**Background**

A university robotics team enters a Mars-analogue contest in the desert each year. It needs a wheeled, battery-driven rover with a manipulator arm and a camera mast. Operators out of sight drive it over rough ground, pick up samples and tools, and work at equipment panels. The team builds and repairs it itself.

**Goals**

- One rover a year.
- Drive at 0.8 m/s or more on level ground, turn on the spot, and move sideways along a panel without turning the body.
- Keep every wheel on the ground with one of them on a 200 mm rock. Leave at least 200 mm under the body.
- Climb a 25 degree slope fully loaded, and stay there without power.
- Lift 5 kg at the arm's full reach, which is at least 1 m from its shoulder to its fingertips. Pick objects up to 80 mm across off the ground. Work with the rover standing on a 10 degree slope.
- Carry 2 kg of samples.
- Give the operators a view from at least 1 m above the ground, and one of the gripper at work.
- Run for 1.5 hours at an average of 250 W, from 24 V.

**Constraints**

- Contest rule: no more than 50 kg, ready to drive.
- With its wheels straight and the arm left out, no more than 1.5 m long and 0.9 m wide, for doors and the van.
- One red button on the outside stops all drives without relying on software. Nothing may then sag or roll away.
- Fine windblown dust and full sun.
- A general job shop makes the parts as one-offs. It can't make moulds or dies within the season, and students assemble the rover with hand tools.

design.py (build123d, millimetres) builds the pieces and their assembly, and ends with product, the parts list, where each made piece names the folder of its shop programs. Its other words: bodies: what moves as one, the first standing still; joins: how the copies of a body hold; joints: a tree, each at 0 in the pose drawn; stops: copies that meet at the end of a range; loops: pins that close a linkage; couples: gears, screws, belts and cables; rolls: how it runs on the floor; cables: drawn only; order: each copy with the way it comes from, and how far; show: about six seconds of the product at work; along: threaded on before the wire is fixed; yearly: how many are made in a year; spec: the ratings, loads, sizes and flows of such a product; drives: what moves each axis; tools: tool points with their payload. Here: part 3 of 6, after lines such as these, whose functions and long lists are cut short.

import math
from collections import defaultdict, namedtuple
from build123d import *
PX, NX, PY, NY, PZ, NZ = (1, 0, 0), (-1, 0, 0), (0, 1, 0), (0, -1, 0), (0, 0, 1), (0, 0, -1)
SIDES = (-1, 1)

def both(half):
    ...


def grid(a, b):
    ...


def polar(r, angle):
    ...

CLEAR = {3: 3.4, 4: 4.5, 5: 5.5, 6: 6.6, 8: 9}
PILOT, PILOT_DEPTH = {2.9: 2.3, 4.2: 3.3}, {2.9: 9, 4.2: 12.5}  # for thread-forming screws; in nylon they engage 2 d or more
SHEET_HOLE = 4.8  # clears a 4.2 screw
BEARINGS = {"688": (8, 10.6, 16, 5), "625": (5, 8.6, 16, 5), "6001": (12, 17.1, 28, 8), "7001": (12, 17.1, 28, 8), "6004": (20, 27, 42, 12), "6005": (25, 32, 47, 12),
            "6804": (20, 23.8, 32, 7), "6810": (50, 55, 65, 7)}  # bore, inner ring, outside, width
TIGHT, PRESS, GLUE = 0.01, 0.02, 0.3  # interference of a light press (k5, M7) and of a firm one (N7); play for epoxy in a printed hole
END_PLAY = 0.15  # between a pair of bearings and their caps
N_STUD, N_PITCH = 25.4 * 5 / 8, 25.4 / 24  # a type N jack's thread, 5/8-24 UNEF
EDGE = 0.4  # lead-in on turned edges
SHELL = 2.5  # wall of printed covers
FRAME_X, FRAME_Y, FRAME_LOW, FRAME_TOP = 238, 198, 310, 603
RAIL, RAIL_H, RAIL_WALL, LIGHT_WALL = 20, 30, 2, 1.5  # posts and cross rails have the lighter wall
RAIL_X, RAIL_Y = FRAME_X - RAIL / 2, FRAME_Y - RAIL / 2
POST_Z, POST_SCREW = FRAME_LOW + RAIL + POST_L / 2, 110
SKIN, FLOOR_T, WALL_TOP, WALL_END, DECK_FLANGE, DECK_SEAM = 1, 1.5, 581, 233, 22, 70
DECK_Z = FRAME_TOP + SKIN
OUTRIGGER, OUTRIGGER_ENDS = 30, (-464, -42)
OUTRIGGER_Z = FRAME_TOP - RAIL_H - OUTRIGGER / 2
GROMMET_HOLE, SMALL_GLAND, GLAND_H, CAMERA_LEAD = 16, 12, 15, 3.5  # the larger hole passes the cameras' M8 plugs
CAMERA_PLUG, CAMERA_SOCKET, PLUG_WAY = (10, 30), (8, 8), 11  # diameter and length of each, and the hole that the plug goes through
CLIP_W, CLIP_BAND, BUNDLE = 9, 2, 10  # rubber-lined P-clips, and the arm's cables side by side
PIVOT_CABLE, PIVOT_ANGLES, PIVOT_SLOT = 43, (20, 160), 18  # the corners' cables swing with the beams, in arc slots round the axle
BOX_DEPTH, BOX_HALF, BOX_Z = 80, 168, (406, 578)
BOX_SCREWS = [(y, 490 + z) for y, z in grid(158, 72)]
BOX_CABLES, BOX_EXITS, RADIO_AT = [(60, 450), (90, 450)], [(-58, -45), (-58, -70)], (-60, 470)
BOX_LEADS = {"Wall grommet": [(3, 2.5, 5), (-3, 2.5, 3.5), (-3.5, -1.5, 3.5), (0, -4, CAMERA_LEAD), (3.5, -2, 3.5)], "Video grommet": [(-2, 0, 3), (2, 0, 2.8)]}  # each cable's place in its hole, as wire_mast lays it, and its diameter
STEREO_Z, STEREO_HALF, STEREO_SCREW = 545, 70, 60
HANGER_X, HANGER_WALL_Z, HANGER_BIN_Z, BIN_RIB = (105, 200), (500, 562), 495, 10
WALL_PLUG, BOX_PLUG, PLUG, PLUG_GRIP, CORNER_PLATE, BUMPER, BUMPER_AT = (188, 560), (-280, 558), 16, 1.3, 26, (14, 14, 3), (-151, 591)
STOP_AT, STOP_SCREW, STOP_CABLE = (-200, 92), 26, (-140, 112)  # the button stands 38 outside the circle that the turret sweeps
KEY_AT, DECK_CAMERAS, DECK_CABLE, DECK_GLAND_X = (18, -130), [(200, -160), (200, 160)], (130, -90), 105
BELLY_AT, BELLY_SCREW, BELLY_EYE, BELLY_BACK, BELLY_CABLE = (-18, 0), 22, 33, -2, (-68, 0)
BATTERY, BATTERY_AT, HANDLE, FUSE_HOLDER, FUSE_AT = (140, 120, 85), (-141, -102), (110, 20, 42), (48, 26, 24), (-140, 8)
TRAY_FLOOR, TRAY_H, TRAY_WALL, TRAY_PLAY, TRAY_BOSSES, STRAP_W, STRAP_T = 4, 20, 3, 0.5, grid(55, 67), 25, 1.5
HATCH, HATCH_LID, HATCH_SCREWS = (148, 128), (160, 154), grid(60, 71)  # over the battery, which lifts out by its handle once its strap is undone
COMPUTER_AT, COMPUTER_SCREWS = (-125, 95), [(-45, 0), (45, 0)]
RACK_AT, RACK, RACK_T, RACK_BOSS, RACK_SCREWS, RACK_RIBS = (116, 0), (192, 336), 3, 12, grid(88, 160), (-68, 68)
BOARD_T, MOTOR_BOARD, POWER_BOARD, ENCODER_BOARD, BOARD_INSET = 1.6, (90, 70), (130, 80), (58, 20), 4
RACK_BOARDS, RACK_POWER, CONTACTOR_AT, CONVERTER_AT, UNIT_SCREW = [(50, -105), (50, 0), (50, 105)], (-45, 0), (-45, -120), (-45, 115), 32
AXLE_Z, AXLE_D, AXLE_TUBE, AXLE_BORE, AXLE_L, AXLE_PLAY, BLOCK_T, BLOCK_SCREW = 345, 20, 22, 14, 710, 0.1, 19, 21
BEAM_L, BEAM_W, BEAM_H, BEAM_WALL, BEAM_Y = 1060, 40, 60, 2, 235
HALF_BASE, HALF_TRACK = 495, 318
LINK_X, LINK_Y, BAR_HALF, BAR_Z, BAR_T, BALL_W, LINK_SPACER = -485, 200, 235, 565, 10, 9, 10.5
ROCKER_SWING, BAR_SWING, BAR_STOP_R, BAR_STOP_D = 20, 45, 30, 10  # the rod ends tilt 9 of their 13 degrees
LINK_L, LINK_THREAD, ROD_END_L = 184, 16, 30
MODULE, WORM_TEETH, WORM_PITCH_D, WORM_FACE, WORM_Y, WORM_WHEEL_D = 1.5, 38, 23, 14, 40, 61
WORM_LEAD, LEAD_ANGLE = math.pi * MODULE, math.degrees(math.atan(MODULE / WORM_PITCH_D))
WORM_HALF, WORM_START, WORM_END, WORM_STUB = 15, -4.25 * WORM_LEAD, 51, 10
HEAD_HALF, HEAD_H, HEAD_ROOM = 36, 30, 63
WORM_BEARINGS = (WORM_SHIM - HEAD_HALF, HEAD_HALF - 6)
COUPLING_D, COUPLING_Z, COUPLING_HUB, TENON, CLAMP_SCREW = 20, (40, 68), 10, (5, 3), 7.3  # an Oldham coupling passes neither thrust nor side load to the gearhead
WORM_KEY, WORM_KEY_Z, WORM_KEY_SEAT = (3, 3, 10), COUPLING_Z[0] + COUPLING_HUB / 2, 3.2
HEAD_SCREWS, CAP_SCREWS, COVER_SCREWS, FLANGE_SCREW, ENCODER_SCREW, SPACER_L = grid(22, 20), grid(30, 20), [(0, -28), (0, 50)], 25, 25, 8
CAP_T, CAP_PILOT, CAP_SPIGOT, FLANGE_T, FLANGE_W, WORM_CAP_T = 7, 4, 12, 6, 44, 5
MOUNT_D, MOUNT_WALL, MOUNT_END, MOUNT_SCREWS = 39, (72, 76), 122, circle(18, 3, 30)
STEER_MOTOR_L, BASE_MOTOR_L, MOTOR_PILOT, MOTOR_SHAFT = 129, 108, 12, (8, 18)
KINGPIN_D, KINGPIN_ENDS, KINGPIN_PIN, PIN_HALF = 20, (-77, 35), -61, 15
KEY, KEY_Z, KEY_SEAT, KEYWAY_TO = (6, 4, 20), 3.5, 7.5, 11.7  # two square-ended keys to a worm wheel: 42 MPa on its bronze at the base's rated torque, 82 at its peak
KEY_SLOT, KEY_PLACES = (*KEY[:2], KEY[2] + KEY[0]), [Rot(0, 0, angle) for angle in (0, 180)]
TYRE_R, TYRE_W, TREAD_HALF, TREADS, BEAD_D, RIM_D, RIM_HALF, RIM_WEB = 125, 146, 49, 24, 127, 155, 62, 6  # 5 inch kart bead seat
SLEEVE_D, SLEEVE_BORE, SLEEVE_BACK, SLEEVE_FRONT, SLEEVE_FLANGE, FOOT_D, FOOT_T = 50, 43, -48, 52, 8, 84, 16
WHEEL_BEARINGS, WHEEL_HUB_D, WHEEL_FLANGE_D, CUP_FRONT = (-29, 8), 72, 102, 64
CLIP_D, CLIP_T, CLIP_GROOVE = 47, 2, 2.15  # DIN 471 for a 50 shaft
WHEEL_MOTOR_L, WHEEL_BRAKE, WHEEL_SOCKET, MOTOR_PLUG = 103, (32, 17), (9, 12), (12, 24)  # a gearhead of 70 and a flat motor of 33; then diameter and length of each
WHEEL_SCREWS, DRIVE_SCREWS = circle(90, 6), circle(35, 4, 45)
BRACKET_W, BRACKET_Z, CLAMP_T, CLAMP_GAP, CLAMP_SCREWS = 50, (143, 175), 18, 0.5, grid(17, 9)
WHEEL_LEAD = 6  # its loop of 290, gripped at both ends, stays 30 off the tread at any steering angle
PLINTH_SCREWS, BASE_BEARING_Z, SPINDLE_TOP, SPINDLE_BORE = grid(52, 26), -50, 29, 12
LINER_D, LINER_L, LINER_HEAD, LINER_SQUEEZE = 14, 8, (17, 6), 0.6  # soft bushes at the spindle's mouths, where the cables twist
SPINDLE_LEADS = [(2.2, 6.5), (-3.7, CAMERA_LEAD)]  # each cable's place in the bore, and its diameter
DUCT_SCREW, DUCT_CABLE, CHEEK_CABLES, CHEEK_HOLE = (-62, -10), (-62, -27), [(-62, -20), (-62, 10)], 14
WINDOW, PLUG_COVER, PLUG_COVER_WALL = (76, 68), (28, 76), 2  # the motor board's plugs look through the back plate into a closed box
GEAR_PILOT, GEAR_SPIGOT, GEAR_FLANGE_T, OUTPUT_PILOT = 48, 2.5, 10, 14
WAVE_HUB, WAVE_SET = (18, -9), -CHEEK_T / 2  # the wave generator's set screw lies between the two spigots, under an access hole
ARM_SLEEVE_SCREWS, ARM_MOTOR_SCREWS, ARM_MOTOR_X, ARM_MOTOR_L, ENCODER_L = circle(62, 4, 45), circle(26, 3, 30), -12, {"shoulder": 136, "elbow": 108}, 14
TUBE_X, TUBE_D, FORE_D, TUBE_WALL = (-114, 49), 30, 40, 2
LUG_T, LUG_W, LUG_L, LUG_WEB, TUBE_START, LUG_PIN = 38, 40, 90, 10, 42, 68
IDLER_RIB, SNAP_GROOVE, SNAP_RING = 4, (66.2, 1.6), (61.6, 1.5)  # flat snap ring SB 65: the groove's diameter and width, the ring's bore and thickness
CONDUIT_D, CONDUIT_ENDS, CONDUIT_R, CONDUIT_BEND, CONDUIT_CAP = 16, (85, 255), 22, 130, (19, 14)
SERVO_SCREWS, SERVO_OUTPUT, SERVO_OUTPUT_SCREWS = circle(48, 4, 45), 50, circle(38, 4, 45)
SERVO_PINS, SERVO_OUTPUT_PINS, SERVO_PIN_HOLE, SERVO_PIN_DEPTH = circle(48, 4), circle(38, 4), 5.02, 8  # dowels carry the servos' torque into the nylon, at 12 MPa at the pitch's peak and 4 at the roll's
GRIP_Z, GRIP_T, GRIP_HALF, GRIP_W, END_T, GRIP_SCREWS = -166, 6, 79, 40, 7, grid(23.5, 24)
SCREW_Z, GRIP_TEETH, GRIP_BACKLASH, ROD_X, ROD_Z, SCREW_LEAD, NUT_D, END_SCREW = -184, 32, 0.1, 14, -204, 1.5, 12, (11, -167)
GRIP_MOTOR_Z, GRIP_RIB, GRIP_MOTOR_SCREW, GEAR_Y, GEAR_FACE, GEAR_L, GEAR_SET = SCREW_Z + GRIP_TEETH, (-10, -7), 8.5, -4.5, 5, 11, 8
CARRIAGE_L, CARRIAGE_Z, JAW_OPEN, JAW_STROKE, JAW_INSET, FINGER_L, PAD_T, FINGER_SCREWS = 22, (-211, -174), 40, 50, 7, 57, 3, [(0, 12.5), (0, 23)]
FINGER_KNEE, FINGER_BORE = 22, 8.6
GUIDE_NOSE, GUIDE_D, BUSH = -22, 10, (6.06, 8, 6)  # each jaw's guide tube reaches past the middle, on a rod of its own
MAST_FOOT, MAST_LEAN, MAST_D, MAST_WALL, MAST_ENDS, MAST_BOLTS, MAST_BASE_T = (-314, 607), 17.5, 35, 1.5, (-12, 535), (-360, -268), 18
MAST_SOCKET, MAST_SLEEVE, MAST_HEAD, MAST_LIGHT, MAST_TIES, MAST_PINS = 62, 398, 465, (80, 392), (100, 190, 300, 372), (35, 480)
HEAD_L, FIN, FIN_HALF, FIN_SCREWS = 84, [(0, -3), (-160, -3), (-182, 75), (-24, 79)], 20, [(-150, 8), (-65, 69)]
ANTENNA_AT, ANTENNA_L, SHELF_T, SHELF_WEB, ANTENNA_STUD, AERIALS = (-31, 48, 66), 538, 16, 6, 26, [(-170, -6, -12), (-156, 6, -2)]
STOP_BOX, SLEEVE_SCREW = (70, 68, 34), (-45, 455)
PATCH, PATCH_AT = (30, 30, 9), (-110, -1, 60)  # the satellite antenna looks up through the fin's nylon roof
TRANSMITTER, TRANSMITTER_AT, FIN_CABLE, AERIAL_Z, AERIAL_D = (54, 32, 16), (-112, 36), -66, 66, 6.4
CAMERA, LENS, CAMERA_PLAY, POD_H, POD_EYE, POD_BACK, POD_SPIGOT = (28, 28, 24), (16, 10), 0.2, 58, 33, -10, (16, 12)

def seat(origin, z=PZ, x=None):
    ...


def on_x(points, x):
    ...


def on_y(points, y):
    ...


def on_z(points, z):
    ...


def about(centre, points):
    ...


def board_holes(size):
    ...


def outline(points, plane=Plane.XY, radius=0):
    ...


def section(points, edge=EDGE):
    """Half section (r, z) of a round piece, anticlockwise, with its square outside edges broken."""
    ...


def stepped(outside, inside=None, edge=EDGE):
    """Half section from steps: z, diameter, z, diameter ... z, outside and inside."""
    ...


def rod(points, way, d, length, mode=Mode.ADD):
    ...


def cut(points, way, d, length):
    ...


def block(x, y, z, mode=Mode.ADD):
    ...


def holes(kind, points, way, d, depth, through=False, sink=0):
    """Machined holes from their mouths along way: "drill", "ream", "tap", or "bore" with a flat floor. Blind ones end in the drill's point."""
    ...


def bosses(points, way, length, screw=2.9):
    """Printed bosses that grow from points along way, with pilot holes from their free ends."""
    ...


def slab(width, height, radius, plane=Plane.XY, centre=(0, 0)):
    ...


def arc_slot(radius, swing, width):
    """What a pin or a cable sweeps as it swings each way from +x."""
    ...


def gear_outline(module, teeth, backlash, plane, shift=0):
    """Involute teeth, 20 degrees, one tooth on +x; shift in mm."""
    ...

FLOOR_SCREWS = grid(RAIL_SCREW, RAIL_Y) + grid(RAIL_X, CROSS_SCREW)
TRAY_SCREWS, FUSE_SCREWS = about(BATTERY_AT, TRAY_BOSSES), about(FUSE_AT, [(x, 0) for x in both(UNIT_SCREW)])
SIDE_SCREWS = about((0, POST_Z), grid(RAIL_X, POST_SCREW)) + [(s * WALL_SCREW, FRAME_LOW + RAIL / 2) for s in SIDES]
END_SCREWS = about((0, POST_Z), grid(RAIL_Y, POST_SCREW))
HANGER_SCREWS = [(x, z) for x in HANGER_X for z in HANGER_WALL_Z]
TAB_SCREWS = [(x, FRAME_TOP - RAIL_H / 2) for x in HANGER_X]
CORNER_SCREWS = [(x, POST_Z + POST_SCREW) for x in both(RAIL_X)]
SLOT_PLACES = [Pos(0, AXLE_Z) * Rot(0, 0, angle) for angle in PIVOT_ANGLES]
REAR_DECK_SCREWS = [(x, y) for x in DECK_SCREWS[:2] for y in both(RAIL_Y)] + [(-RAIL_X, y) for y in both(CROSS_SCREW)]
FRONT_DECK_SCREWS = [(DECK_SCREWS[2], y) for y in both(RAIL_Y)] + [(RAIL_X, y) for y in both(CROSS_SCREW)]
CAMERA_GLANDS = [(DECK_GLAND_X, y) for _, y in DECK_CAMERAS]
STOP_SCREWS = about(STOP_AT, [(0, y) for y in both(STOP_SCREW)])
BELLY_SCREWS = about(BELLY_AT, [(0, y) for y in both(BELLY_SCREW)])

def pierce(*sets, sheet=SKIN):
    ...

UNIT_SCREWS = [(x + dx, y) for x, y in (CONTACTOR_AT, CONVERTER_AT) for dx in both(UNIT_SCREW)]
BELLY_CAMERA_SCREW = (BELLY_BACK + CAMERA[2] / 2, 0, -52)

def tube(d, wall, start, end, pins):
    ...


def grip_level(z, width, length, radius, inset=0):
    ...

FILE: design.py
def make_gripper_frame():
    low = GRIP_Z - GRIP_T
    with BuildPart() as p:
        extrude(grip_level(low, 60, 122, 25), GRIP_T)
        block(both(GRIP_W / 2), both(GRIP_HALF), (low, GRIP_Z))
        for s in SIDES:
            block(both(GRIP_W / 2), (s * 62, s * GRIP_HALF), (low, GRIP_Z + 5))
            cut([(x, s * GRIP_HALF, END_SCREW[1]) for x in both(END_SCREW[0])], (0, -s, 0), PILOT[2.9], 10)
        extrude(outline([(-18, GRIP_Z), (18, GRIP_Z), (13, GRIP_MOTOR_Z + 12), (-13, GRIP_MOTOR_Z + 12)], Plane.XZ.offset(-GRIP_RIB[0])), GRIP_RIB[1] - GRIP_RIB[0], dir=PY)
        block(both(16), (GEAR_Y - 1, GEAR_Y + GEAR_L + 12), (low, GRIP_Z), Mode.SUBTRACT)
        cut([(0, GRIP_RIB[0], GRIP_MOTOR_Z)], PY, 7.4, 3)
        cut([(0, GRIP_RIB[0], GRIP_MOTOR_Z)], NY, 26, GRIP_HALF)
        cut([(x, GRIP_RIB[0], GRIP_MOTOR_Z) for x in both(GRIP_MOTOR_SCREW)], PY, CLEAR[3], 3)
        cut(on_z(GRIP_SCREWS, low), PZ, CLEAR[3], GRIP_T)
    return p.part


def make_end_plate():
    """Drawn flat about the lead screw. The floor of its bearing seat takes the screw's thrust."""
    rise, drop, deep = END_SCREW[1] - SCREW_Z, ROD_Z - SCREW_Z, BEARINGS["625"][3] + END_PLAY
    with BuildPart() as p:
        extrude(slab(GRIP_W + 2, rise - drop + 12, 3, centre=(0, (rise + drop) / 2)), END_T)
        holes("bore", [(0, 0, 0)], PZ, 16 - TIGHT, deep, sink=16.6)
        holes("bore", [(0, 0, deep)], PZ, 13, END_T - deep, True)
        holes("ream", [(x, drop, 0) for x in both(ROD_X)], PZ, 6 - PRESS, END_T, True)
        holes("drill", [(x, rise, 0) for x in both(END_SCREW[0])], PZ, CLEAR[3], END_T, True)
    return p.part


def spur_gear(bore):
    with BuildPart() as p:
        extrude(gear_outline(1, GRIP_TEETH, GRIP_BACKLASH, Plane.XY), GEAR_FACE)
        rod([(0, 0, GEAR_FACE)], PZ, 18, GEAR_L - GEAR_FACE)
        revolve(stepped((0, GRIP_TEETH + 3, GEAR_FACE, 16, GEAR_L), (0, bore + 0.02, GEAR_L), 0.3), Axis.Z, mode=Mode.INTERSECT)
        holes("tap", [(8, 0, GEAR_SET)], NX, 3, 8.6 - bore / 2, True)
    return p.part


def make_motor_gear():
    return spur_gear(4)


def make_screw_gear():
    return spur_gear(8)


BUSH_SEATS = [(ROD_X, GUIDE_NOSE, ROD_Z)] + [(x, JAW_INSET + CARRIAGE_L - BUSH[2], ROD_Z) for x in both(ROD_X)]


def make_carriage():
    """With its pad's face at y = 0. Two bushes 45 apart in the guide tube take the finger's moment; the third keeps it from rolling."""
    y, seat_y = JAW_INSET, BUSH_SEATS[1][1]
    with BuildPart() as p:
        block(both(GRIP_W / 2), (y, y + CARRIAGE_L), CARRIAGE_Z)
        chamfer(p.edges().filter_by(Axis.Y), 1.5)
        rod([(ROD_X, y, ROD_Z)], PY, GUIDE_D + 3.6, CARRIAGE_L)
        cut([(ROD_X, y, ROD_Z)], PY, GUIDE_D + GLUE, CARRIAGE_L)
        block((-GRIP_W / 2, GUIDE_D / 2 + 1 - ROD_X), (y, seat_y), (CARRIAGE_Z[0], ROD_Z + GUIDE_D / 2 + 1), Mode.SUBTRACT)  # room for the other jaw's tube
        cut([BUSH_SEATS[1]], PY, BUSH[1] + GLUE, BUSH[2])
        cut([(0, y, SCREW_Z)], PY, 9, CARRIAGE_L)
        cut([(0, y + 2, SCREW_Z)], PY, NUT_D + GLUE, CARRIAGE_L)
        cut(on_z(FINGER_SCREWS, CARRIAGE_Z[0]), PZ, PILOT[4.2], 12)
    return p.part


def make_guide_tube():
    length = JAW_INSET + CARRIAGE_L - GUIDE_NOSE
    with BuildPart() as p:
        revolve(stepped((0, GUIDE_D, length), (0, BUSH[1] - PRESS, length), 0.2), Axis.Z)
    return p.part


def make_finger():
    """The screws' counterbores open into one channel in its sloping back, so that their walls end square"""
    top, back = CARRIAGE_Z[0], JAW_INSET + CARRIAGE_L
    with BuildPart() as p:
        extrude(outline([(PAD_T, top), (back, top), (back, top - FINGER_KNEE), (PAD_T + 7, top - FINGER_L), (PAD_T, top - FINGER_L)], Plane.YZ, 1), 15, both=True)
        cut(on_z(FINGER_SCREWS, top), NZ, SHEET_HOLE, 5)
        cut(on_z(FINGER_SCREWS, top - 5), NZ, FINGER_BORE, FINGER_L)
        block(both(FINGER_BORE / 2), (FINGER_SCREWS[0][1], back), (top - FINGER_L, top - FINGER_KNEE + 1), Mode.SUBTRACT)
    return p.part


def make_finger_pad():
    with BuildPart() as p:
        extrude(slab(28, 44, 3), PAD_T)
    return p.part


# ---------------------------------------------------------------- Mast

MAST_WAY = Vector(-math.sin(math.radians(MAST_LEAN)), 0, math.cos(math.radians(MAST_LEAN)))
MAST_SEAT_Z = OUTRIGGER_Z + OUTRIGGER / 2


def make_mast_tube():
    angle, z = SLEEVE_SCREW[0] - 90, SLEEVE_SCREW[1]
    with BuildPart() as p:
        add(tube(MAST_D, MAST_WALL, *MAST_ENDS, MAST_PINS))
        holes("drill", [(*polar(MAST_D / 2, angle), z)], (*polar(-1, angle), 0), PILOT[2.9], MAST_WALL + 0.5, True)
    return p.part


def make_mast_foot():
    foot = Vector(MAST_FOOT[0], 0, MAST_FOOT[1])
    with BuildPart() as p:
        extrude(slab(MAST_BOLTS[1] - MAST_BOLTS[0] + 22, OUTRIGGER, 6, Plane.XY.offset(MAST_SEAT_Z), (sum(MAST_BOLTS) / 2, 0)), MAST_BASE_T)
        rod([foot - MAST_WAY * 21], MAST_WAY, 48, 21 + MAST_SOCKET)
        extrude(outline([(foot.X - 36, MAST_SEAT_Z + 6), (foot.X + 36, MAST_SEAT_Z + 6), (foot.X + 18, foot.Z + 2), (foot.X - 26, foot.Z - 2)], Plane.XZ), 12, both=True)
        cut([foot + MAST_WAY * MAST_ENDS[0]], MAST_WAY, MAST_D + GLUE, 80)
        cut([foot + MAST_WAY * MAST_PINS[0] - Vector(0, 25, 0)], PY, 5 + GLUE, 50)
        cut([(x, 0, MAST_SEAT_Z) for x in MAST_BOLTS], PZ, CLEAR[5], MAST_BASE_T)
    return p.part


def make_mast_collar():
    with BuildPart() as p:
        revolve(stepped((MAST_SOCKET, 58, MAST_SOCKET + 12), (MAST_SOCKET, MAST_D + GLUE, MAST_SOCKET + 12), 2), Axis.Z)
    return p.part


def make_mast_sleeve():
    bore, low = MAST_D / 2 + 0.15, MAST_SLEEVE
    with BuildPart() as p:
        revolve(section([(bore, low), (25, low), (29, low + 5), (29, MAST_HEAD), (26.5, MAST_HEAD), (26.5, low + 12), (bore, low + 12)], 0), Axis.Z)
        axis, way = [(0, 0, SLEEVE_SCREW[1])], (*polar(1, SLEEVE_SCREW[0]), 0)
        rod(axis, way, 9, 29)
        with Locations(Rot(0, 0, SLEEVE_SCREW[0])):
            with Locations((0, 0, low + 10)):
                Box(27.5, 10, SLEEVE_SCREW[1] + 6 - low - 10, align=(Align.MIN, Align.CENTER, Align.MIN))  # a rib from the floor carries the screw's boss
        cut(axis, way, CLEAR[3], 29)
        cut([(0, 0, low)], PZ, 2 * bore, MAST_HEAD - low)
    return p.part


def make_mast_head():
    """The socket and the fin that houses the video transmitter; level, about the socket's mouth."""
    (x, y, z), pod = ANTENNA_AT, MAST_WAY * HEAD_L
    with BuildPart() as p:
        extrude(outline(FIN, Plane.XZ, 3), FIN_HALF, both=True)
        extrude(outline([(-40, 0), (-158, 0), (-178, 72), (-60, 75)], Plane.XZ.offset(FIN_HALF - SHELL), 3), 2 * FIN_HALF, dir=PY, mode=Mode.SUBTRACT)
        bosses(on_y(FIN_SCREWS, 1 - FIN_HALF), PY, 2 * FIN_HALF - 1)
        rod([(0, 0, 0)], MAST_WAY, 60, HEAD_L)
        rod([pod], NZ, 44, 10)  # a level seat for the pod
        cut([pod], PZ, 64, 20)
        rod([pod], PZ, *POD_SPIGOT)
        extrude(slab(36, y + 20, 12, Plane.XY.offset(z - SHELF_T), (x, (y + 20) / 2)), SHELF_T)
        cut([MAST_WAY * -20], MAST_WAY, 59, 20)
        cut([MAST_WAY * -20], MAST_WAY, MAST_D + GLUE, 20 + MAST_ENDS[1] - MAST_HEAD)
        cut([MAST_WAY * (MAST_PINS[1] - MAST_HEAD) - Vector(0, 31, 0)], PY, 5 + GLUE, 62)
        cut([(x, y, z)], NZ, N_STUD + 0.4, SHELF_T)
        cut([(x, y, z - SHELF_WEB)], NZ, 27, SHELF_T - SHELF_WEB)  # leaves 17 of the jack free for its plug
        cut([(FIN_CABLE, 0, -4)], PZ, 14, 6)
        extrude(slab(PATCH[0] + 4, PATCH[1] + 4, 1, Plane.XY.offset(PATCH_AT[2]), PATCH_AT[:2]), -2)
        for ax, ay, lean in AERIALS:
            cut([(ax, ay, AERIAL_Z)], Vector(0, 0, 1).rotate(Axis.Y, lean), AERIAL_D + GLUE, 14)
    return p.part


def make_fin_lid():
    with BuildPart() as p:
        extrude(outline([(-34, -3), (-160, -3), (-182, 75), (-58, 78)], radius=3), SKIN)
        pierce((FIN_SCREWS, CLEAR[3]))
    return p.part


# ---------------------------------------------------------------- Bought parts

def turned(outside, inside=None, edge=EDGE):
    with BuildPart() as p:
        revolve(stepped(outside, inside, edge), Axis.Z)
    return p.part


def hexagon(across, z):
    with BuildSketch(Plane.XY.offset(z)) as sketch:
        RegularPolygon(across / 2, 6, major_radius=False)
    return sketch.sketch


def make_screw(standard, d, length):
    r, tip = d / 2, [(0, -length), (0.39 * d, -length), (d / 2, 0.11 * d - length)]
    head = {3: 5.5, 4: 7, 5: 8.5, 6: 10}.get(d, 1.9 * d) / 2
    shape, top = {"ISO4762": (tip + [(r, 0), (head, 0), (head, 0.9 * d), (0.9 * head, d), (0, d)], d),
                  "ISO7380": (tip + [(r, 0), (0.95 * d, 0), (0.95 * d, 0.08 * d), (0.86 * d, 0.22 * d), (0.39 * d, 0.55 * d), (0, 0.55 * d)], 0.55 * d),
                  "ISO10642": (tip + [(r, -0.62 * d), (1.12 * d, 0), (0, 0)], 0),
                  "ISO4026": (tip + [(r, 0), (0, 0)], 0),
                  "TAPPING": ([(0, -length), (0.1 * d, -length), (r, 0.8 * d - length), (r, 0), (head, 0), (head, 0.48 * d), (0.62 * d, 0.83 * d), (0, 0.83 * d)], 0.83 * d)}[standard]
    with BuildPart() as p:
        revolve(section(shape, 0), Axis.Z)
        extrude(hexagon((0.8 if standard == "ISO4762" else 0.5) * d, top), -0.4 * d, mode=Mode.SUBTRACT)
    return p.part


def make_nut(d, across, height):
    with BuildPart() as p:
        extrude(hexagon(across, 0), height)
        cut([(0, 0, 0)], PZ, d, height)
    return p.part

def make_inner_ring(number):
    bore, ring, _, width = BEARINGS[number]
    return turned((0, ring, width), (0, bore, width), 0.3)


def make_outer_ring(number):
    _, ring, outside, width = BEARINGS[number]
    return turned((0, outside, width), (0, ring + 0.6, width), 0.3)


def make_thin_ring(inner):
    """A ring of the 6810; the row of balls is drawn as a ridge on the inner one."""
    bore, ring, outside, width = BEARINGS["6810"]
    if inner:
        return turned((0, ring, 2, ring + 5, width - 2, ring, width), (0, bore, width), 0.3)
    return turned((0, outside, width), (0, ring + 2, 1.95, ring + 5.1, width - 1.95, ring + 2, width), 0.3)


def make_ring(bore, outside, width):
    return turned((0, outside, width), (0, bore, width), 0)


def make_pin(d, length):
    return turned((0, d, length), edge=0.3)


def make_worm_wheel():
    """A catalogue wheel whose teeth are throated to wrap the worm, so that they bear on lines."""
    half, throat = WORM_FACE / 2, 1.5
    twist = math.degrees(half * math.tan(math.radians(LEAD_ANGLE)) / (WORM_Y - WORM_PITCH_D / 2))
    with BuildPart() as p:
        loft([gear_outline(MODULE, WORM_TEETH, 0, Plane.XY.offset(k * half).rotated((0, 0, k * twist)), abs(k) * throat) for k in (-1, 0, 1)])
        rod([(0, 0, half)], PZ, 34, half)
        revolve(stepped((-half, WORM_WHEEL_D, half, 30, 12.5, 26.8, 14), (-half, KINGPIN_D + 0.03, 14)), Axis.Z, mode=Mode.INTERSECT)
        for z in (-half, 2.5):
            revolve(stepped((z, 46, z + half - 2.5), (z, 30, z + half - 2.5), 0), Axis.Z, mode=Mode.SUBTRACT)
        block(both(KEYWAY_TO), both(KEY[0] / 2), (-half, 14), Mode.SUBTRACT)
    return p.part


def make_battery():
    (length, width, height), top = HANDLE, BATTERY[2]
    with BuildPart() as p:
        add(case(BATTERY))
        extrude(slab(length, 2 * height, 14, Plane.XZ, (0, top)) - slab(length - 16, 2 * height - 16, 6, Plane.XZ, (0, top)), width / 2, both=True)
    return p.part


def make_battery_strap():
    width, height = BATTERY[1], TRAY_FLOOR + BATTERY[2] - STRAP_T
    with BuildPart() as p:
        extrude(slab(width + 2 * STRAP_T, height + 2 * STRAP_T, STRAP_T, Plane.YZ, (0, height / 2 + STRAP_T)), STRAP_W / 2, both=True)
        block(both(STRAP_W / 2), both(width / 2), (STRAP_T, STRAP_T + height), Mode.SUBTRACT)
    return p.part


def make_circlip():
    with BuildPart() as p:
        revolve(stepped((0, 54.5, CLIP_T), (0, CLIP_D, CLIP_T), 0), Axis.Z, 340)
    return p.part


def make_snap_ring():
    bore, width = SNAP_RING
    with BuildPart() as p:
        revolve(stepped((0, SNAP_GROOVE[0], width), (0, bore, width), 0), Axis.Z, 345)
    return p.part


def make_key():
    with BuildPart() as p:
        block((KEY_SEAT, KEY_SEAT + KEY[1]), both(KEY[0] / 2), both(KEY[2] / 2))
    return p.part


def make_coupling_hub(bore):
    """From its back at z = 0, with its keyway on +x. Its clamp screw is drawn with it."""
    (width, height), screw = TENON, (-CLAMP_SCREW, 2, COUPLING_HUB / 2)
    with BuildPart() as p:
        Cylinder(COUPLING_D / 2, COUPLING_HUB + height, align=(Align.CENTER, Align.CENTER, Align.MIN))
        for s in SIDES:
            block((s * width / 2, s * COUPLING_D), both(COUPLING_D), (COUPLING_HUB, COUPLING_HUB + height), Mode.SUBTRACT)
        cut([(0, 0, 0)], PZ, bore, COUPLING_HUB + height)
        block((0, bore / 2 + 1.4), both(WORM_KEY[0] / 2), (0, COUPLING_HUB + height), Mode.SUBTRACT)
        block((-COUPLING_D, 0), both(0.5), (0, COUPLING_HUB), Mode.SUBTRACT)
        cut([screw], PY, 4.6, COUPLING_D)
        rod([screw], NY, 2.5, 6)
        rod([screw], PY, 4.2, 2.5)
    return p.part


def make_coupling_disc():
    (width, height), length = TENON, COUPLING_Z[1] - COUPLING_Z[0] - 2 * COUPLING_HUB
    with BuildPart() as p:
        revolve(stepped((0.2, COUPLING_D, length - 0.2), (0.2, WORM_STUB + 1, length - 0.2), 0), Axis.Z)
        block(both(width / 2), both(COUPLING_D), (0, height), Mode.SUBTRACT)
        block(both(COUPLING_D), both(width / 2), (length - height, length), Mode.SUBTRACT)
    return p.part


def make_beam_plug():
    with BuildPart() as p:
        extrude(slab(BEAM_W, BEAM_H, 2), 3)
        block(both(BEAM_W / 2 - BEAM_WALL + PRESS), both(BEAM_H / 2 - BEAM_WALL + PRESS), (-7, 0))
        block(both(BEAM_W / 2 - 4), both(BEAM_H / 2 - 4), (-7, 0), Mode.SUBTRACT)
    return p.part


def make_square_plug():
    with BuildPart() as p:
        extrude(slab(20, 20, 2), 2.5)
        revolve(section([(PLUG / 2 - 1, -5), (PLUG / 2 - 0.4, -5), (PLUG / 2 + 0.4, -PLUG_GRIP), (PLUG / 2, -PLUG_GRIP), (PLUG / 2, 0), (PLUG / 2 - 1, 0)], 0), Axis.Z)
    return p.part


def make_grommet(sheet):
    return turned((-sheet - 2, GROMMET_HOLE + 3, -sheet, GROMMET_HOLE, 0, GROMMET_HOLE + 3, 2), (-sheet - 2, GROMMET_HOLE - 3, 2), 0)


def make_wall_grommet(leads):
    """Its slit membrane is pierced for the leads, and closes on them."""
    with BuildPart() as p:
        add(make_grommet(SKIN))
        rod([(0, 0, 1)], PZ, GROMMET_HOLE - 2, 1)
        for y, z, d in leads:
            cut([(-y, z, 1)], PZ, d, 1)
    return p.part


def make_sealing_grommet(cheek, lead):
    """Through a cheek and the plug cover's wall. Its membrane is pierced for the lead, and closes on it."""
    sheet = cheek + GLUE + PLUG_COVER_WALL
    return turned((-sheet - 1.5, CHEEK_HOLE + 3, -sheet, CHEEK_HOLE, 0, CHEEK_HOLE + 3, 2), (-sheet - 1.5, CHEEK_HOLE - 3, 1, lead, 2), 0)


def make_gland(hole, sheet, lead):
    """It snaps into the sheet, whose outer face is z = 0; its rubber insert grips the lead. Drawn in one."""
    r = hole / 2
    with BuildPart() as p:
        revolve(section([(r - 1, -sheet - 4), (r - 0.4, -sheet - 4), (r + 0.4, -sheet), (r, -sheet), (r, 0), (r + 2.5, 0), (r + 2.5, 2), (r + 1.5, 2), (r + 1.5, GLAND_H - 3), (r - 1, GLAND_H),
                         (lead / 2, GLAND_H), (lead / 2, 5), (r - 1, 3)], 0), Axis.Z)
    return p.part


def clip_reach(d):
    """From a P-clip's screw, on its seat, to the middle of its loop."""
    return d / 2 + CLIP_BAND + 4, 0, d / 2 + CLIP_BAND


def make_p_clip(d):
    """About its screw; the cable runs along y."""
    x, _, z = clip_reach(d)
    with BuildPart() as p:
        Cylinder(CLIP_W / 2, CLIP_BAND, align=(Align.CENTER, Align.CENTER, Align.MIN))
        block((0, x), both(CLIP_W / 2), (0, CLIP_BAND))
        rod([(x, -CLIP_W / 2, z)], PY, 2 * z, CLIP_W)
        cut([(x, -CLIP_W / 2, z)], PY, d, CLIP_W)
        cut([(0, 0, 0)], PZ, CLEAR[4], CLIP_BAND)
    return p.part


def make_leg_tie(depth):
    """Round the wheel bracket, and the cable on its +y side."""
    with BuildPart() as p:
        for grow, mode in ((1.2, Mode.ADD), (0, Mode.SUBTRACT)):
            with BuildSketch():
                Rectangle(depth + 2 * grow, BRACKET_W + 2 * grow)
                with Locations((0, (BRACKET_W + WHEEL_LEAD) / 2 - 2)):
                    SlotOverall(WHEEL_LEAD + 4 + 2 * grow, WHEEL_LEAD + 2 * grow, rotation=90)
            extrude(amount=2.5, both=True, mode=mode)
    return p.part


def make_cable_bush(sealing=False):
    """The upper one's slit membrane closes on the cables."""
    head, top = LINER_HEAD
    with BuildPart() as p:
        revolve(stepped((-LINER_L, LINER_D + (LINER_SQUEEZE if sealing else 0.1), 0, head, top), (-LINER_L, SPINDLE_BORE, top)), Axis.Z)
        if sealing:
            rod([(0, 0, top)], NZ, head - 2, 1)
            for x, d in SPINDLE_LEADS:
                cut([(x, 0, top)], NZ, d, 1)
    return p.part


def make_slot_grommet():
    """Its slit membrane, which keeps the dust out, is left off."""
    with BuildPart() as p:
        for z, width, depth in ((-2, PIVOT_SLOT + 3, 2), (0, PIVOT_SLOT, SKIN), (SKIN, PIVOT_SLOT + 3, 2)):
            extrude(arc_slot(PIVOT_CABLE, ROCKER_SWING, width).moved(Pos(0, 0, z)), depth, dir=PZ)
        extrude(arc_slot(PIVOT_CABLE, ROCKER_SWING, PIVOT_SLOT - 3), SKIN + 2, both=True, mode=Mode.SUBTRACT)
    return p.part


def make_rod_end():
    """DIN ISO 12240-4 K series, M6 female; its shank points to -y."""
    with BuildPart() as p:
        Cylinder(10, 6.75)
        rod([(0, -ROD_END_L, 0)], PY, 11, ROD_END_L - 13)
        block(both(4.5), (-14, -6), both(3.375))
        Sphere(6.4, mode=Mode.SUBTRACT)
        cut([(0, -ROD_END_L, 0)], PY, 6, 14)
    return p.part


def make_rod_end_ball():
    with BuildPart() as p:
        Sphere(6.35)
        Box(20, 20, BALL_W, mode=Mode.INTERSECT)
        Cylinder(3, BALL_W, mode=Mode.SUBTRACT)
    return p.part


def make_shoulder_screw():
    with BuildPart() as p:
        revolve(stepped((-25, 8, -12, 10, 0, 16, 7)), Axis.Z)
        extrude(hexagon(5, 7), -4, mode=Mode.SUBTRACT)
    return p.part


def drive_case(steps, shaft, screws, thread, depth=8):
    """A gearmotor's case from its steps; the mounting face is at z = 0."""
    with BuildPart() as p:
        revolve(stepped(steps, (steps[0], 0, -10, shaft + 0.1, steps[-1]), 0.5), Axis.Z)
        cut(on_z(screws, 0), NZ, thread, depth)
    return p.part


def drive_shaft(d, length, key=0, flat=0):
    with BuildPart() as p:
        revolve(stepped((-9.9, d, length)), Axis.Z)
        if key:
            block((0, d / 2 + 0.4 * key), both(key / 2 - 0.01), (length - 10, length - 1))
        if flat:
            block((d / 2 - flat, d), both(d), (length - 12, length), Mode.SUBTRACT)
    return p.part


def make_wheel_motor():
    end = -WHEEL_MOTOR_L - WHEEL_BRAKE[1]
    return drive_case((end - WHEEL_SOCKET[1], WHEEL_SOCKET[0], end, WHEEL_BRAKE[0], -WHEEL_MOTOR_L, 42, 0, 22, 2), 12, DRIVE_SCREWS, 4)


def make_wheel_motor_shaft():
    length = CUP_FRONT + 5 - (SLEEVE_FRONT - 4)
    with BuildPart() as p:
        add(drive_shaft(12, length, key=4))
        cut([(0, 0, length)], NZ, 4, 10)
    return p.part


def make_worm_motor(length):
    return drive_case((-length, 30, 12 - length, 37, MOUNT_WALL[1] - MOUNT_END - 2, 36, 0, MOTOR_PILOT, 2), MOTOR_SHAFT[0], MOUNT_SCREWS, 3)


def make_arm_motor(length):
    return drive_case((-length - 4, 20, -length, 38, 30 - length, 35, -42, 36, 0, 16, 2), 8, ARM_MOTOR_SCREWS, 3)


def make_motor_encoder():
    return turned((0, 26, ENCODER_L), (0, 20, 4, 0, ENCODER_L))


def make_gripper_motor():
    return drive_case((-41, 25, 0, 7, 2), 4, [(x, 0) for x in both(GRIP_MOTOR_SCREW)], 3, 5)


def make_reducer_case(gear):
    top = gear.height - 2
    with BuildPart() as p:
        revolve(stepped((-GEAR_SPIGOT, GEAR_PILOT - 0.02, 0, gear.flange, GEAR_FLANGE_T, gear.body, top), (-GEAR_SPIGOT, 30, 0.5, gear.body - 14, top - 12, gear.output + 0.1, top)), Axis.Z)
        cut(on_z(gear.screws, 0), PZ, CLEAR[5], GEAR_FLANGE_T)
    return p.part


def make_reducer_output(gear):
    top = gear.height
    with BuildPart() as p:
        revolve(stepped((1, gear.body - 15, top - 14.1, gear.output, top, OUTPUT_PILOT, top + 3), (1, gear.body - 17, top - 17, 0, top - 8, 5, top + 3), 0.3), Axis.Z)
        cut(on_z(gear.output_screws, top), NZ, 6, 12)
        if gear.output_pins:
            cut(on_z(gear.output_pins, top), NZ, 6.02, LUG_WEB + 1)
    return p.part


def make_wave_generator(gear):
    d, end = WAVE_HUB
    with BuildPart() as p:
        revolve(stepped((end, d, 1, gear.body - 17.2, 9), (end, 8.02, 9), 0.3), Axis.Z)
        block((0, 5), both(1), (end, 9), Mode.SUBTRACT)
        cut([(0, 0, WAVE_SET)], (*polar(1, gear.set_angle), 0), 4, d / 2)
    return p.part


def make_servo_case(d, length):
    """A strain wave servo, from its rear face at z = 0."""
    with BuildPart() as p:
        revolve(stepped((0, d, length - 3), (0, 8, length - 14, SERVO_OUTPUT + 0.1, length - 3)), Axis.Z)
        cut(on_z(SERVO_SCREWS, 0), PZ, 4, 9)
        cut(on_z(SERVO_PINS, 0), PZ, SERVO_PIN_HOLE, SERVO_PIN_DEPTH)
    return p.part


def make_servo_output(length):
    with BuildPart() as p:
        revolve(stepped((length - 13.9, SERVO_OUTPUT, length), (length - 13.9, 8.02, length)), Axis.Z)
        cut(on_z(SERVO_OUTPUT_SCREWS, length), NZ, 4, 9)
        cut(on_z(SERVO_OUTPUT_PINS, length), NZ, SERVO_PIN_HOLE, SERVO_PIN_DEPTH)
    return p.part


def make_lead_screw():
    end = GRIP_HALF + BEARINGS["625"][3]
    with BuildPart() as p:
        revolve(stepped((-end, 5 + TIGHT / 2, -GRIP_HALF, 8, GRIP_HALF, 5 + TIGHT / 2, end), edge=0.3), Axis.Z)  # its two threads are drawn smooth
        block((3.5, 5), both(4), (GEAR_Y + GEAR_SET - 3, GEAR_Y + GEAR_SET + 3), Mode.SUBTRACT)  # flat for the gear's set screw
    return p.part


def make_light_ring(d, angle):
    with BuildPart() as p:
        revolve(stepped((0, d + 5, 7), (0, d, 7), 0).rotate(Axis.Z, (360 - angle) / 2), Axis.Z, angle)
    return p.part


def make_light_strip():
    with BuildPart() as p:
        revolve(stepped((MAST_LIGHT[0], MAST_D + 8, MAST_LIGHT[1]), (MAST_LIGHT[0], MAST_D, MAST_LIGHT[1]), 0).rotate(Axis.Z, -16), Axis.Z, 32)
    return p.part


def make_strap(d, cable):
    """Round a tube, and a cable on its +x side."""
    with BuildPart() as p:
        for grow, mode in ((2, Mode.ADD), (0, Mode.SUBTRACT)):
            with BuildSketch():
                Circle(d / 2 + grow)
                with Locations(((d + cable) / 2 - 1, 0)):
                    Circle(cable / 2 + 1 + grow)
            extrude(amount=9, both=True, mode=mode)
    return p.part


def make_conduit():
    """Along the forearm, on its +x side; its end curls away from the wrist."""
    x = (FORE_D + CONDUIT_D) / 2
    with BuildPart() as p:
        with BuildSketch(Plane.XY.offset(CONDUIT_ENDS[1])) as mouth:
            with Locations((x, 0)):
                Circle(CONDUIT_D / 2)
                Circle(CONDUIT_D / 2 - 2, mode=Mode.SUBTRACT)
        extrude(amount=CONDUIT_ENDS[0] - CONDUIT_ENDS[1])
        revolve(mouth.sketch, Axis((x + CONDUIT_R, 0, CONDUIT_ENDS[1]), PY), CONDUIT_BEND)
    return p.part


def case(size, radius=3, taps=(), thread=4):
    with BuildPart() as p:
        extrude(slab(size[0], size[1], radius), size[2])
        chamfer(p.faces().sort_by(Axis.Z)[-1].edges(), 1)
        if taps:
            cut(on_z(taps, 0), PZ, thread, 8)
    return p.part


def footed(size):
    """A unit with two fixing ears."""
    with BuildPart() as p:
        extrude(slab(size[0], size[1], 4), size[2])
        extrude(slab(2 * UNIT_SCREW + 12, 16, 4), 2)
        cut([(x, 0, 0) for x in both(UNIT_SCREW)], PZ, SHEET_HOLE, 2)
    return p.part


def make_camera():
    with BuildPart() as p:
        extrude(slab(*CAMERA[:2], 3), CAMERA[2])
        rod([(0, 0, CAMERA[2])], PZ, *LENS)
        cut([(0, 0, CAMERA[2] + LENS[1])], NZ, 11, 1.5)
        rod([(0, 0, 0)], NZ, *CAMERA_SOCKET)
        cut([(0, -CAMERA[1] / 2, CAMERA[2] / 2)], PY, 4, 8)
    return p.part


def make_stereo_camera():
    with BuildPart() as p:
        extrude(slab(90, 25, 12), 25)
        cut([(x, 0, 25) for x in (-32, -14, 8, 30)], NZ, 9, 1)
        cut([(x, 0, 0) for x in both(22.5)], PZ, 3, 6)
    return p.part


def make_stop_box():
    with BuildPart() as p:
        extrude(slab(*STOP_BOX[:2], 6), STOP_BOX[2])
        chamfer(p.faces().sort_by(Axis.Z)[-1].edges(), 3)
        cut([(0, y, 0) for y in both(STOP_SCREW)], PZ, 4, 8)
        cut([(0, 0, STOP_BOX[2])], NZ, 22, 12)
    return p.part


def make_isolator():
    return turned((-36, 34, -SKIN, 22, 8), (-36, 0, -6, 12, 8))


def make_isolator_key():
    with BuildPart() as p:
        rod([(0, 0, -6)], PZ, 12, 18)
        extrude(outline([(-8, 9), (8, 9), (17, 28), (-17, 28)], Plane.XZ, 3), 4, both=True)
    return p.part


# ---------------------------------------------------------------- Where each copy goes, and in what order

PLACES, BODIES, JOINS, SCREWS = defaultdict(list), defaultdict(list, frame=[]), [], {}
JOINTS, COUPLES, DRIVES, LOOPS, STOPS, WHEELS = [], [], [], [], [], []
SCREW_NAMES = {"ISO4762": "Cap screw", "ISO7380": "Button screw", "ISO10642": "Countersunk screw", "ISO4026": "Set screw", "TAPPING": "Tapping screw"}
CAP, BUTTON, SUNK, SET, TAPPING = SCREW_NAMES
HERE = Location()


def xyz(vector):
    return [round(v, 4) for v in vector]


def spot(frame, point=(0, 0, 0)):
    return xyz((frame * Pos(*point)).position)


def heading(frame, way):
    return xyz((frame * Pos(*way)).position - frame.position)


def join(kind, first, *others):
    JOINS.extend([first, other, kind] for other in others)


def hinge(name, on, moves, frame, axis, **more):
    JOINTS.append({"name": name, "type": "hinge", "on": on, "moves": moves, "at": spot(frame), "axis": heading(frame, axis), **more})


class Bench:
    """The steps that build one group. Places and ways are given in its frame."""

    def __init__(self, body, frame=HERE, name=None):
        self.body, self.frame, self.name, self.steps = body, frame, name, []

    def copy(self, piece, place, body=None):
        PLACES[piece].append(self.frame * place)
        BODIES[body or self.body].append(f"{piece}-{len(PLACES[piece])}")
        return BODIES[body or self.body][-1]

    def step(self, names, way, travel, **more):
        """way: where the copies come from, or a list of moves from their place outward."""
        moves = {"path": [heading(self.frame, move) for move in way]} if isinstance(way, list) else {"from": heading(self.frame, way), "travel": travel}
        self.steps.append({"put": names, **(moves if self.steps and "in_place" not in more else {}), **more})
        return names

    def put(self, piece, place=HERE, way=PZ, travel=100, body=None, **more):
        return self.step([self.copy(piece, place, body)], way, travel, **more)[0]

    def several(self, piece, places, way=PZ, travel=100, body=None):
        return self.step([self.copy(piece, place, body) for place in places], way, travel)

    def unit(self, parts, place=HERE, way=PZ, travel=100):
        """The parts of one bought unit, each as piece, body and, if it has one, its place in the unit."""
        return self.step([self.copy(piece, place * (own[0] if own else HERE), body) for piece, body, *own in parts], way, travel)

    def bearing(self, number, place, inner, outer, way, travel=100):
        return self.unit([(f"Bearing {number} inner", inner), (f"Bearing {number} outer", outer)], place, way, travel)

    def screws(self, standard, d, length, points, way, body=None, frame=HERE, deep=0):
        """Those in metal go in with thread locker, as do the spindle's nut and the antenna's."""
        size = f"{'M' * (standard != TAPPING)}{d}x{length}"
        SCREWS[f"{SCREW_NAMES[standard]} {size}"] = f"{standard} {size}"
        return self.step([self.copy(f"{SCREW_NAMES[standard]} {size}", frame * seat(point, way), body) for point in points], tuple(heading(frame, way)), deep + length + 12)

    def aside(self, name, body=None, frame=HERE):
        return Bench(body or self.body, self.frame * frame, f"{self.name} {name}" if self.name else name)

    def mount(self, group, way=PZ, travel=100):
        self.steps.append({"group": group.name, "steps": group.steps})
        self.step([f"@{group.name}"], way, travel)


rover = Bench("frame")
UPRIGHT_X, UPRIGHT_Y = (seat((0, 0, 0), PX, PY), seat((0, 0, 0), NY, PX))  # a flat drawing stood up, facing +x or -y
HALF_TURN = Rot(0, 0, 180)
BELLY_VIEW = Pos(BELLY_AT[0] + BELLY_BACK, BELLY_AT[1], FRAME_LOW - FLOOR_T - BELLY_EYE - CAMERA_PLAY) * UPRIGHT_X
DECK_VIEWS = [Pos(x - CAMERA[2] / 2, y, DECK_Z + CAMERA[1] / 2) * UPRIGHT_X for x, y in DECK_CAMERAS]


def weld_frame():
    low, top = FRAME_LOW + RAIL / 2, FRAME_TOP - RAIL_H / 2
    right = rover.put("Bottom rail", Pos(0, -RAIL_Y, low))
    crosses = rover.several("Bottom cross rail", [Pos(x, 0, low) * Rot(0, 180, 0) for x in both(RAIL_X)])
    left = rover.put("Bottom rail", Pos(0, RAIL_Y, low) * HALF_TURN)
    posts = rover.several("Post", [Pos(x, y, POST_Z) * Rot(0, 0, angle) for (x, y), angle in zip(grid(RAIL_X, RAIL_Y), (180, 90, 270, 0))])
    tops = rover.several("Top rail", [Pos(0, y, top) for y in both(RAIL_Y)])
    ends = rover.several("Top cross rail", [Pos(x, 0, top) for x in both(RAIL_X)])
    bridge = rover.several("Arm rail", [Pos(x, 0, top) for x in both(PLINTH_SCREWS[-1][0])])
    for k, (bottom, upper) in enumerate(zip((right, left), tops)):
        join("weld", bottom, *crosses, *posts[k::2])  # TIG, dressed flush where the walls lie
        join("weld", upper, *ends, *bridge, *posts[k::2])
    outrigger = rover.put("Outrigger", Pos(0, 0, OUTRIGGER_Z), NZ)
    plate = rover.put("Pivot plate", Pos(OUTRIGGER_ENDS[0] - BAR_T, 0, BAR_Z) * UPRIGHT_X, NX)
    join("weld", outrigger, ends[0], bridge[0], plate)
    for rail, y in zip((right, left), both(RAIL_Y)):
        join("glue", rail, *rover.several("Axle bolt sleeve", [Pos(x, y, FRAME_LOW) for x in both(BLOCK_SCREW)], NZ, 40))
    for k, rail in enumerate(bridge):
        join("glue", rail, *rover.several("Plinth bolt sleeve", [Pos(x, y, FRAME_TOP - RAIL_H) for x, y in PLINTH_SCREWS[2 * k:2 * k + 2]], NZ, 40))
    return plate


def fit_board(bench, piece, size, place, way=PZ, travel=100):
    name = bench.put(piece, place, way, travel)
    bench.screws(TAPPING, 2.9, 9.5, on_z(board_holes(size), BOARD_T), PZ, frame=place)
    return name


def fit_clinch_nuts(bench, sheet, points, under):
    join("press", sheet, *bench.several("Clinch nut M4", [seat(point, NZ) for point in on_z(points, under)], NZ, 20))


def fit_gland(bench, piece, sheet, place):
    join("snap", sheet, bench.put(piece, place, tuple(heading(place, PZ)), 30))


def fit_clip(bench, d, place, standard, size, length):
    bench.put(f"P-clip {d}", place, tuple(heading(place, PZ)), 20)
    bench.screws(standard, size, length, [(0, 0, CLIP_BAND)], PZ, frame=place)


def plugged_camera(bench, place):
    camera = bench.aside(f"camera {len(PLACES['Camera']) + 1}", frame=place)
    camera.put("Camera")
    camera.put("Camera plug", seat((0, 0, -2), NZ), NZ, 20)
    return camera


def fill_body():
    under = FRAME_LOW - FLOOR_T
    floor = rover.aside("floor")
    sheet = floor.put("Floor", Pos(0, 0, under))
    fit_clinch_nuts(floor, sheet, FUSE_SCREWS, under)
    tray = floor.put("Battery tray", Pos(*BATTERY_AT, FRAME_LOW))
    floor.screws(TAPPING, 4.2, 13, on_z(TRAY_SCREWS, under), NZ)
    battery = floor.put("Battery", Pos(*BATTERY_AT, FRAME_LOW + TRAY_FLOOR))
    join("tie", floor.put("Battery strap", Pos(*BATTERY_AT, FRAME_LOW), in_place="wound"), battery, tray)
    floor.put("Fuse holder", Pos(*FUSE_AT, FRAME_LOW))
    floor.screws(CAP, 4, 6, on_z(FUSE_SCREWS, FRAME_LOW + 2), PZ)
    floor.put("Computer", Pos(*COMPUTER_AT, FRAME_LOW))
    floor.screws(BUTTON, 4, 8, on_z(about(COMPUTER_AT, COMPUTER_SCREWS), under), NZ)
    rack = floor.aside("rack", frame=Pos(*RACK_AT, FRAME_LOW))
    rack.put("Board rack")
    for at in RACK_BOARDS:
        fit_board(rack, "Motor board", MOTOR_BOARD, Pos(*at, RACK_BOSS))
    fit_board(rack, "Power board", POWER_BOARD, Pos(*RACK_POWER, RACK_BOSS) * Rot(0, 0, 90))
    rack.put("Contactor", Pos(*CONTACTOR_AT, RACK_BOSS))
    rack.put("Converter", Pos(*CONVERTER_AT, RACK_BOSS))
    rack.screws(TAPPING, 4.2, 13, on_z(UNIT_SCREWS, RACK_BOSS + 2), PZ)
    floor.mount(rack)
    floor.screws(TAPPING, 4.2, 13, on_z(about(RACK_AT, RACK_SCREWS), under), NZ)
    fit_gland(floor, "Floor gland", sheet, seat((*BELLY_CABLE, under), NZ))
    floor.put("Belly pod", Pos(*BELLY_AT, under), NZ)
    floor.screws(TAPPING, 4.2, 13, on_z(BELLY_SCREWS, FRAME_LOW), PZ)
    floor.mount(plugged_camera(floor, BELLY_VIEW), PX)
    floor.screws(BUTTON, 4, 10, [BELLY_CAMERA_SCREW], NZ, frame=Pos(*BELLY_AT, under))
    rover.mount(floor, NZ, 120)
    rover.screws(TAPPING, 4.2, 9.5, on_z(FLOOR_SCREWS, under), NZ)
    axle = rover.aside("axle", frame=Pos(0, 0, AXLE_Z) * UPRIGHT_Y)  # the blocks line up on the axle before they are bolted down
    axle.put("Axle")
    for s in SIDES:
        axle.put("Axle block", Pos(0, 0, s * RAIL_Y) * Rot(0, 90 + 90 * s, 0) * Pos(0, 0, -BLOCK_T / 2), (0, 0, s), 190)
    rover.mount(axle, [(0, 0, 5), (0, -AXLE_L, 0)])
    rover.screws(BUTTON, 6, 35, on_z(grid(BLOCK_SCREW, RAIL_Y), FRAME_LOW), NZ)  # their heads bear on the sleeves
    rover.screws(SET, 6, 8, [(0, y, AXLE_Z + AXLE_D / 2 + 8) for y in both(RAIL_Y)], PZ)


def fit_grommet(bench, place, sheet=SKIN):
    return bench.put("Grommet" if sheet == SKIN else "Beam grommet", place, in_place="opened")  # squeezed into its hole


def close_body():
    face_x, face_y = FRAME_X + SKIN, FRAME_Y + SKIN
    rear = rover.aside("rear wall")
    sheet = rear.put("Rear wall", Pos(-face_x, 0, 0) * UPRIGHT_X)
    for piece, point in zip(BOX_LEADS, on_x(BOX_CABLES, -face_x)):
        join("snap", sheet, rear.put(piece, seat(point, NX, NY), in_place="opened"))
    rear.put("Radio", seat((-face_x, *RADIO_AT), NX, PY), NX)
    rear.screws(BUTTON, 4, 8, on_x(about(RADIO_AT, COMPUTER_SCREWS), -FRAME_X), PX)
    box = rear.put("Radio box", Pos(-face_x, 0, 0), NX)
    rear.screws(TAPPING, 4.2, 13, on_x(BOX_SCREWS, -FRAME_X), PX)
    for x, y in BOX_EXITS:
        fit_grommet(rear, Pos(x - face_x, y, BOX_Z[1]), BEAM_WALL)
    join("snap", box, rear.put("Square plug", seat((BOX_PLUG[0], -BOX_HALF, BOX_PLUG[1]), NY, PX), NY))
    rover.mount(rear, [(-3, 0, 0), (0, 0, -60), (-300, 0, 0)])
    rover.screws(TAPPING, 4.2, 9.5, on_x(END_SCREWS, -face_x), NX)
    front = rover.aside("front wall")
    front.put("Front wall", Pos(FRAME_X, 0, 0) * UPRIGHT_X)
    fit_grommet(front, seat((face_x, 0, STEREO_Z), PX))
    eye = front.aside("camera", frame=Pos(face_x, 0, STEREO_Z))
    eye.put("Stereo hood")
    eye.put("Stereo camera", Pos(25, 0, 0) * UPRIGHT_X, PX)
    eye.screws(CAP, 3, 10, [(20, y, 0) for y in both(22.5)], NX)
    front.mount(eye, PX)
    front.screws(TAPPING, 4.2, 13, [(FRAME_X, y, STEREO_Z) for y in both(STEREO_SCREW)], NX)
    rover.mount(front, PX)
    rover.screws(TAPPING, 4.2, 9.5, on_x(END_SCREWS, face_x), PX)
    for s, side in zip(SIDES, ("Right", "Left")):
        wall = rover.aside(f"{side.lower()} wall")
        place = Pos(0, face_y if s > 0 else -FRAME_Y, 0) * UPRIGHT_Y
        sheet = wall.put(f"{side} wall", place)
        for slot in SLOT_PLACES:
            wall.put("Slot grommet", place * slot, in_place="opened")
        if s > 0:
            wall.several("Bin hanger", [Pos(x, 0, 0) for x in HANGER_X], PY)
            wall.screws(TAPPING, 4.2, 13, on_y(HANGER_SCREWS, FRAME_Y), NY)
        else:
            join("snap", sheet, wall.put("Square plug", seat((WALL_PLUG[0], -face_y, WALL_PLUG[1]), NY, PX), NY))
        rover.mount(wall, (0, s, 0), 200)
        plated = CORNER_SCREWS * (s < 0)
        rover.screws(TAPPING, 4.2, 9.5, on_y([point for point in SIDE_SCREWS if point not in plated] + TAB_SCREWS * (s > 0), s * face_y), (0, s, 0))
    rover.several("Corner plate", [seat((x, -face_y, z), NY, (x, 0, 0)) for x, z in CORNER_SCREWS], NY, 20)
    rover.screws(TAPPING, 4.2, 9.5, on_y(CORNER_SCREWS, -face_y - SKIN), NY)


def fit_decks():
    rear = rover.aside("rear deck")
    deck = rear.put("Rear deck", Pos(0, 0, FRAME_TOP))
    fit_clinch_nuts(rear, deck, about(BATTERY_AT, HATCH_SCREWS), FRAME_TOP)
    join("glue", deck, rear.put("Seam strip", Pos(0, 0, FRAME_TOP - SKIN), NZ, 20), rear.put("Hatch gasket", Pos(*BATTERY_AT, DECK_Z), PZ, 20),
         rear.put("Bumper", Pos(BUMPER_AT[0], -FRAME_Y - 2 * SKIN, BUMPER_AT[1]) * UPRIGHT_Y, NY, 20))
    fit_gland(rear, "Deck gland", deck, Pos(*STOP_CABLE, DECK_Z))
    rear.unit([("Stop box", None), ("Stop button", None)], Pos(*STOP_AT, DECK_Z))
    rear.screws(BUTTON, 4, 8, on_z(STOP_SCREWS, FRAME_TOP), NZ)
    rear.put("Isolator", Pos(*KEY_AT, DECK_Z), NZ)
    rear.put("Isolator nut", Pos(*KEY_AT, DECK_Z))
    rear.put("Isolator key", Pos(*KEY_AT, DECK_Z))
    rover.mount(rear)
    rover.screws(TAPPING, 4.2, 9.5, on_z(REAR_DECK_SCREWS, DECK_Z), PZ)
    front = rover.aside("front deck")
    deck = front.put("Front deck", Pos(0, 0, FRAME_TOP))
    fit_gland(front, "Motor gland", deck, Pos(*DECK_CABLE, DECK_Z))
    for point, view in zip(CAMERA_GLANDS, DECK_VIEWS):
        fit_gland(front, "Deck gland", deck, Pos(*point, DECK_Z))
        front.mount(plugged_camera(front, view))
    front.screws(BUTTON, 4, 8, on_z(DECK_CAMERAS, FRAME_TOP), NZ)
    rover.mount(front)
    rover.screws(TAPPING, 4.2, 9.5, on_z(FRONT_DECK_SCREWS, DECK_Z), PZ)


def worm_frame(toward):
    return Pos(0, WORM_Y, 0) * Rot(0, 90 * toward, 0)


def fit_worm(bench, joint, toward, roll=0, bearing="6001"):
    """Screws the worm into its wheel, packed with synthetic worm-gear grease (NLGI 1), and sets its bearings, its shim, its cap and its key."""
    axis, way, body = worm_frame(toward), (toward, 0, 0), f"{joint} worm"
    worm = bench.put("Worm", axis, way, 80, body, lead=WORM_LEAD, at=spot(bench.frame * axis))
    for z, side in zip(WORM_BEARINGS, (-toward, toward)):
        join("press", worm, bench.bearing(bearing, axis * Pos(0, 0, z), body, bench.body, (side, 0, 0), 40)[0])
    plate = axis * Rot(0, 0, roll)
    bench.put("Worm shim", axis * Pos(0, 0, -HEAD_HALF), (-toward, 0, 0), 20)
    bench.put("Worm cap", plate * Pos(0, 0, -HEAD_HALF - WORM_CAP_T), (-toward, 0, 0))
    bench.screws(CAP, 4, 12, [(x, 0, -HEAD_HALF - WORM_CAP_T) for x in both(FLANGE_SCREW)], NZ, frame=plate)
    bench.put("Worm key", axis, tuple(heading(axis, PX)), 20, body)
    hinge(body, bench.body, body, bench.frame * Pos(0, WORM_Y, 0), PX)
    return worm

def fit_worm_motor(bench, kind, joint, worm, toward, roll=0):
    axis, way, body = worm_frame(toward), (toward, 0, 0), f"{joint} worm"
    join("clamp", worm, bench.put("Worm hub", axis * Pos(0, 0, COUPLING_Z[0]), way, 30, body))
    bench.put("Coupling disc", axis * Pos(0, 0, COUPLING_Z[0] + COUPLING_HUB), way, 30, body)
    plate, face, turn = axis * Rot(0, 0, roll), Pos(0, 0, MOUNT_WALL[1]) * Rot(0, 180, 0), Rot(0, 0, roll - 90)
    mount = bench.aside("motor", frame=plate)
    mount.put(f"{kind} mount")
    motor = mount.unit([(f"{kind} motor", None), (f"{kind} motor shaft", body, turn)], face)
    mount.screws(CAP, 3, 10, on_z(MOUNT_SCREWS, MOUNT_WALL[0]), NZ)
    join("clamp", motor[1], mount.put("Motor hub", face * turn * Pos(0, 0, MOUNT_WALL[1] - COUPLING_Z[1]), NZ, 50, body))
    bench.mount(mount, way, 40)
    bench.screws(CAP, 4, 12, [(x, 0, HEAD_HALF + FLANGE_T) for x in both(FLANGE_SCREW)], PZ, frame=plate)
    return motor


def fit_keys(bench, z):
    for place in KEY_PLACES:
        bench.put("Key", place * Pos(0, 0, z), tuple(heading(place, PX)), 20)


def head_frame(end, side):
    return Pos(end * HALF_BASE, side * HALF_TRACK, AXLE_Z) * Rot(0, 0, 90 + 90 * side)


def wheel_frame(end, side):
    """As parked for sideways travel: x points out of the orange face."""
    return Pos(end * HALF_BASE, side * HALF_TRACK, TYRE_R) * Rot(0, 0, 90 - 90 * end)


def corner_name(end, side):
    return f"{'front' if end > 0 else 'rear'} {'left' if side > 0 else 'right'}"
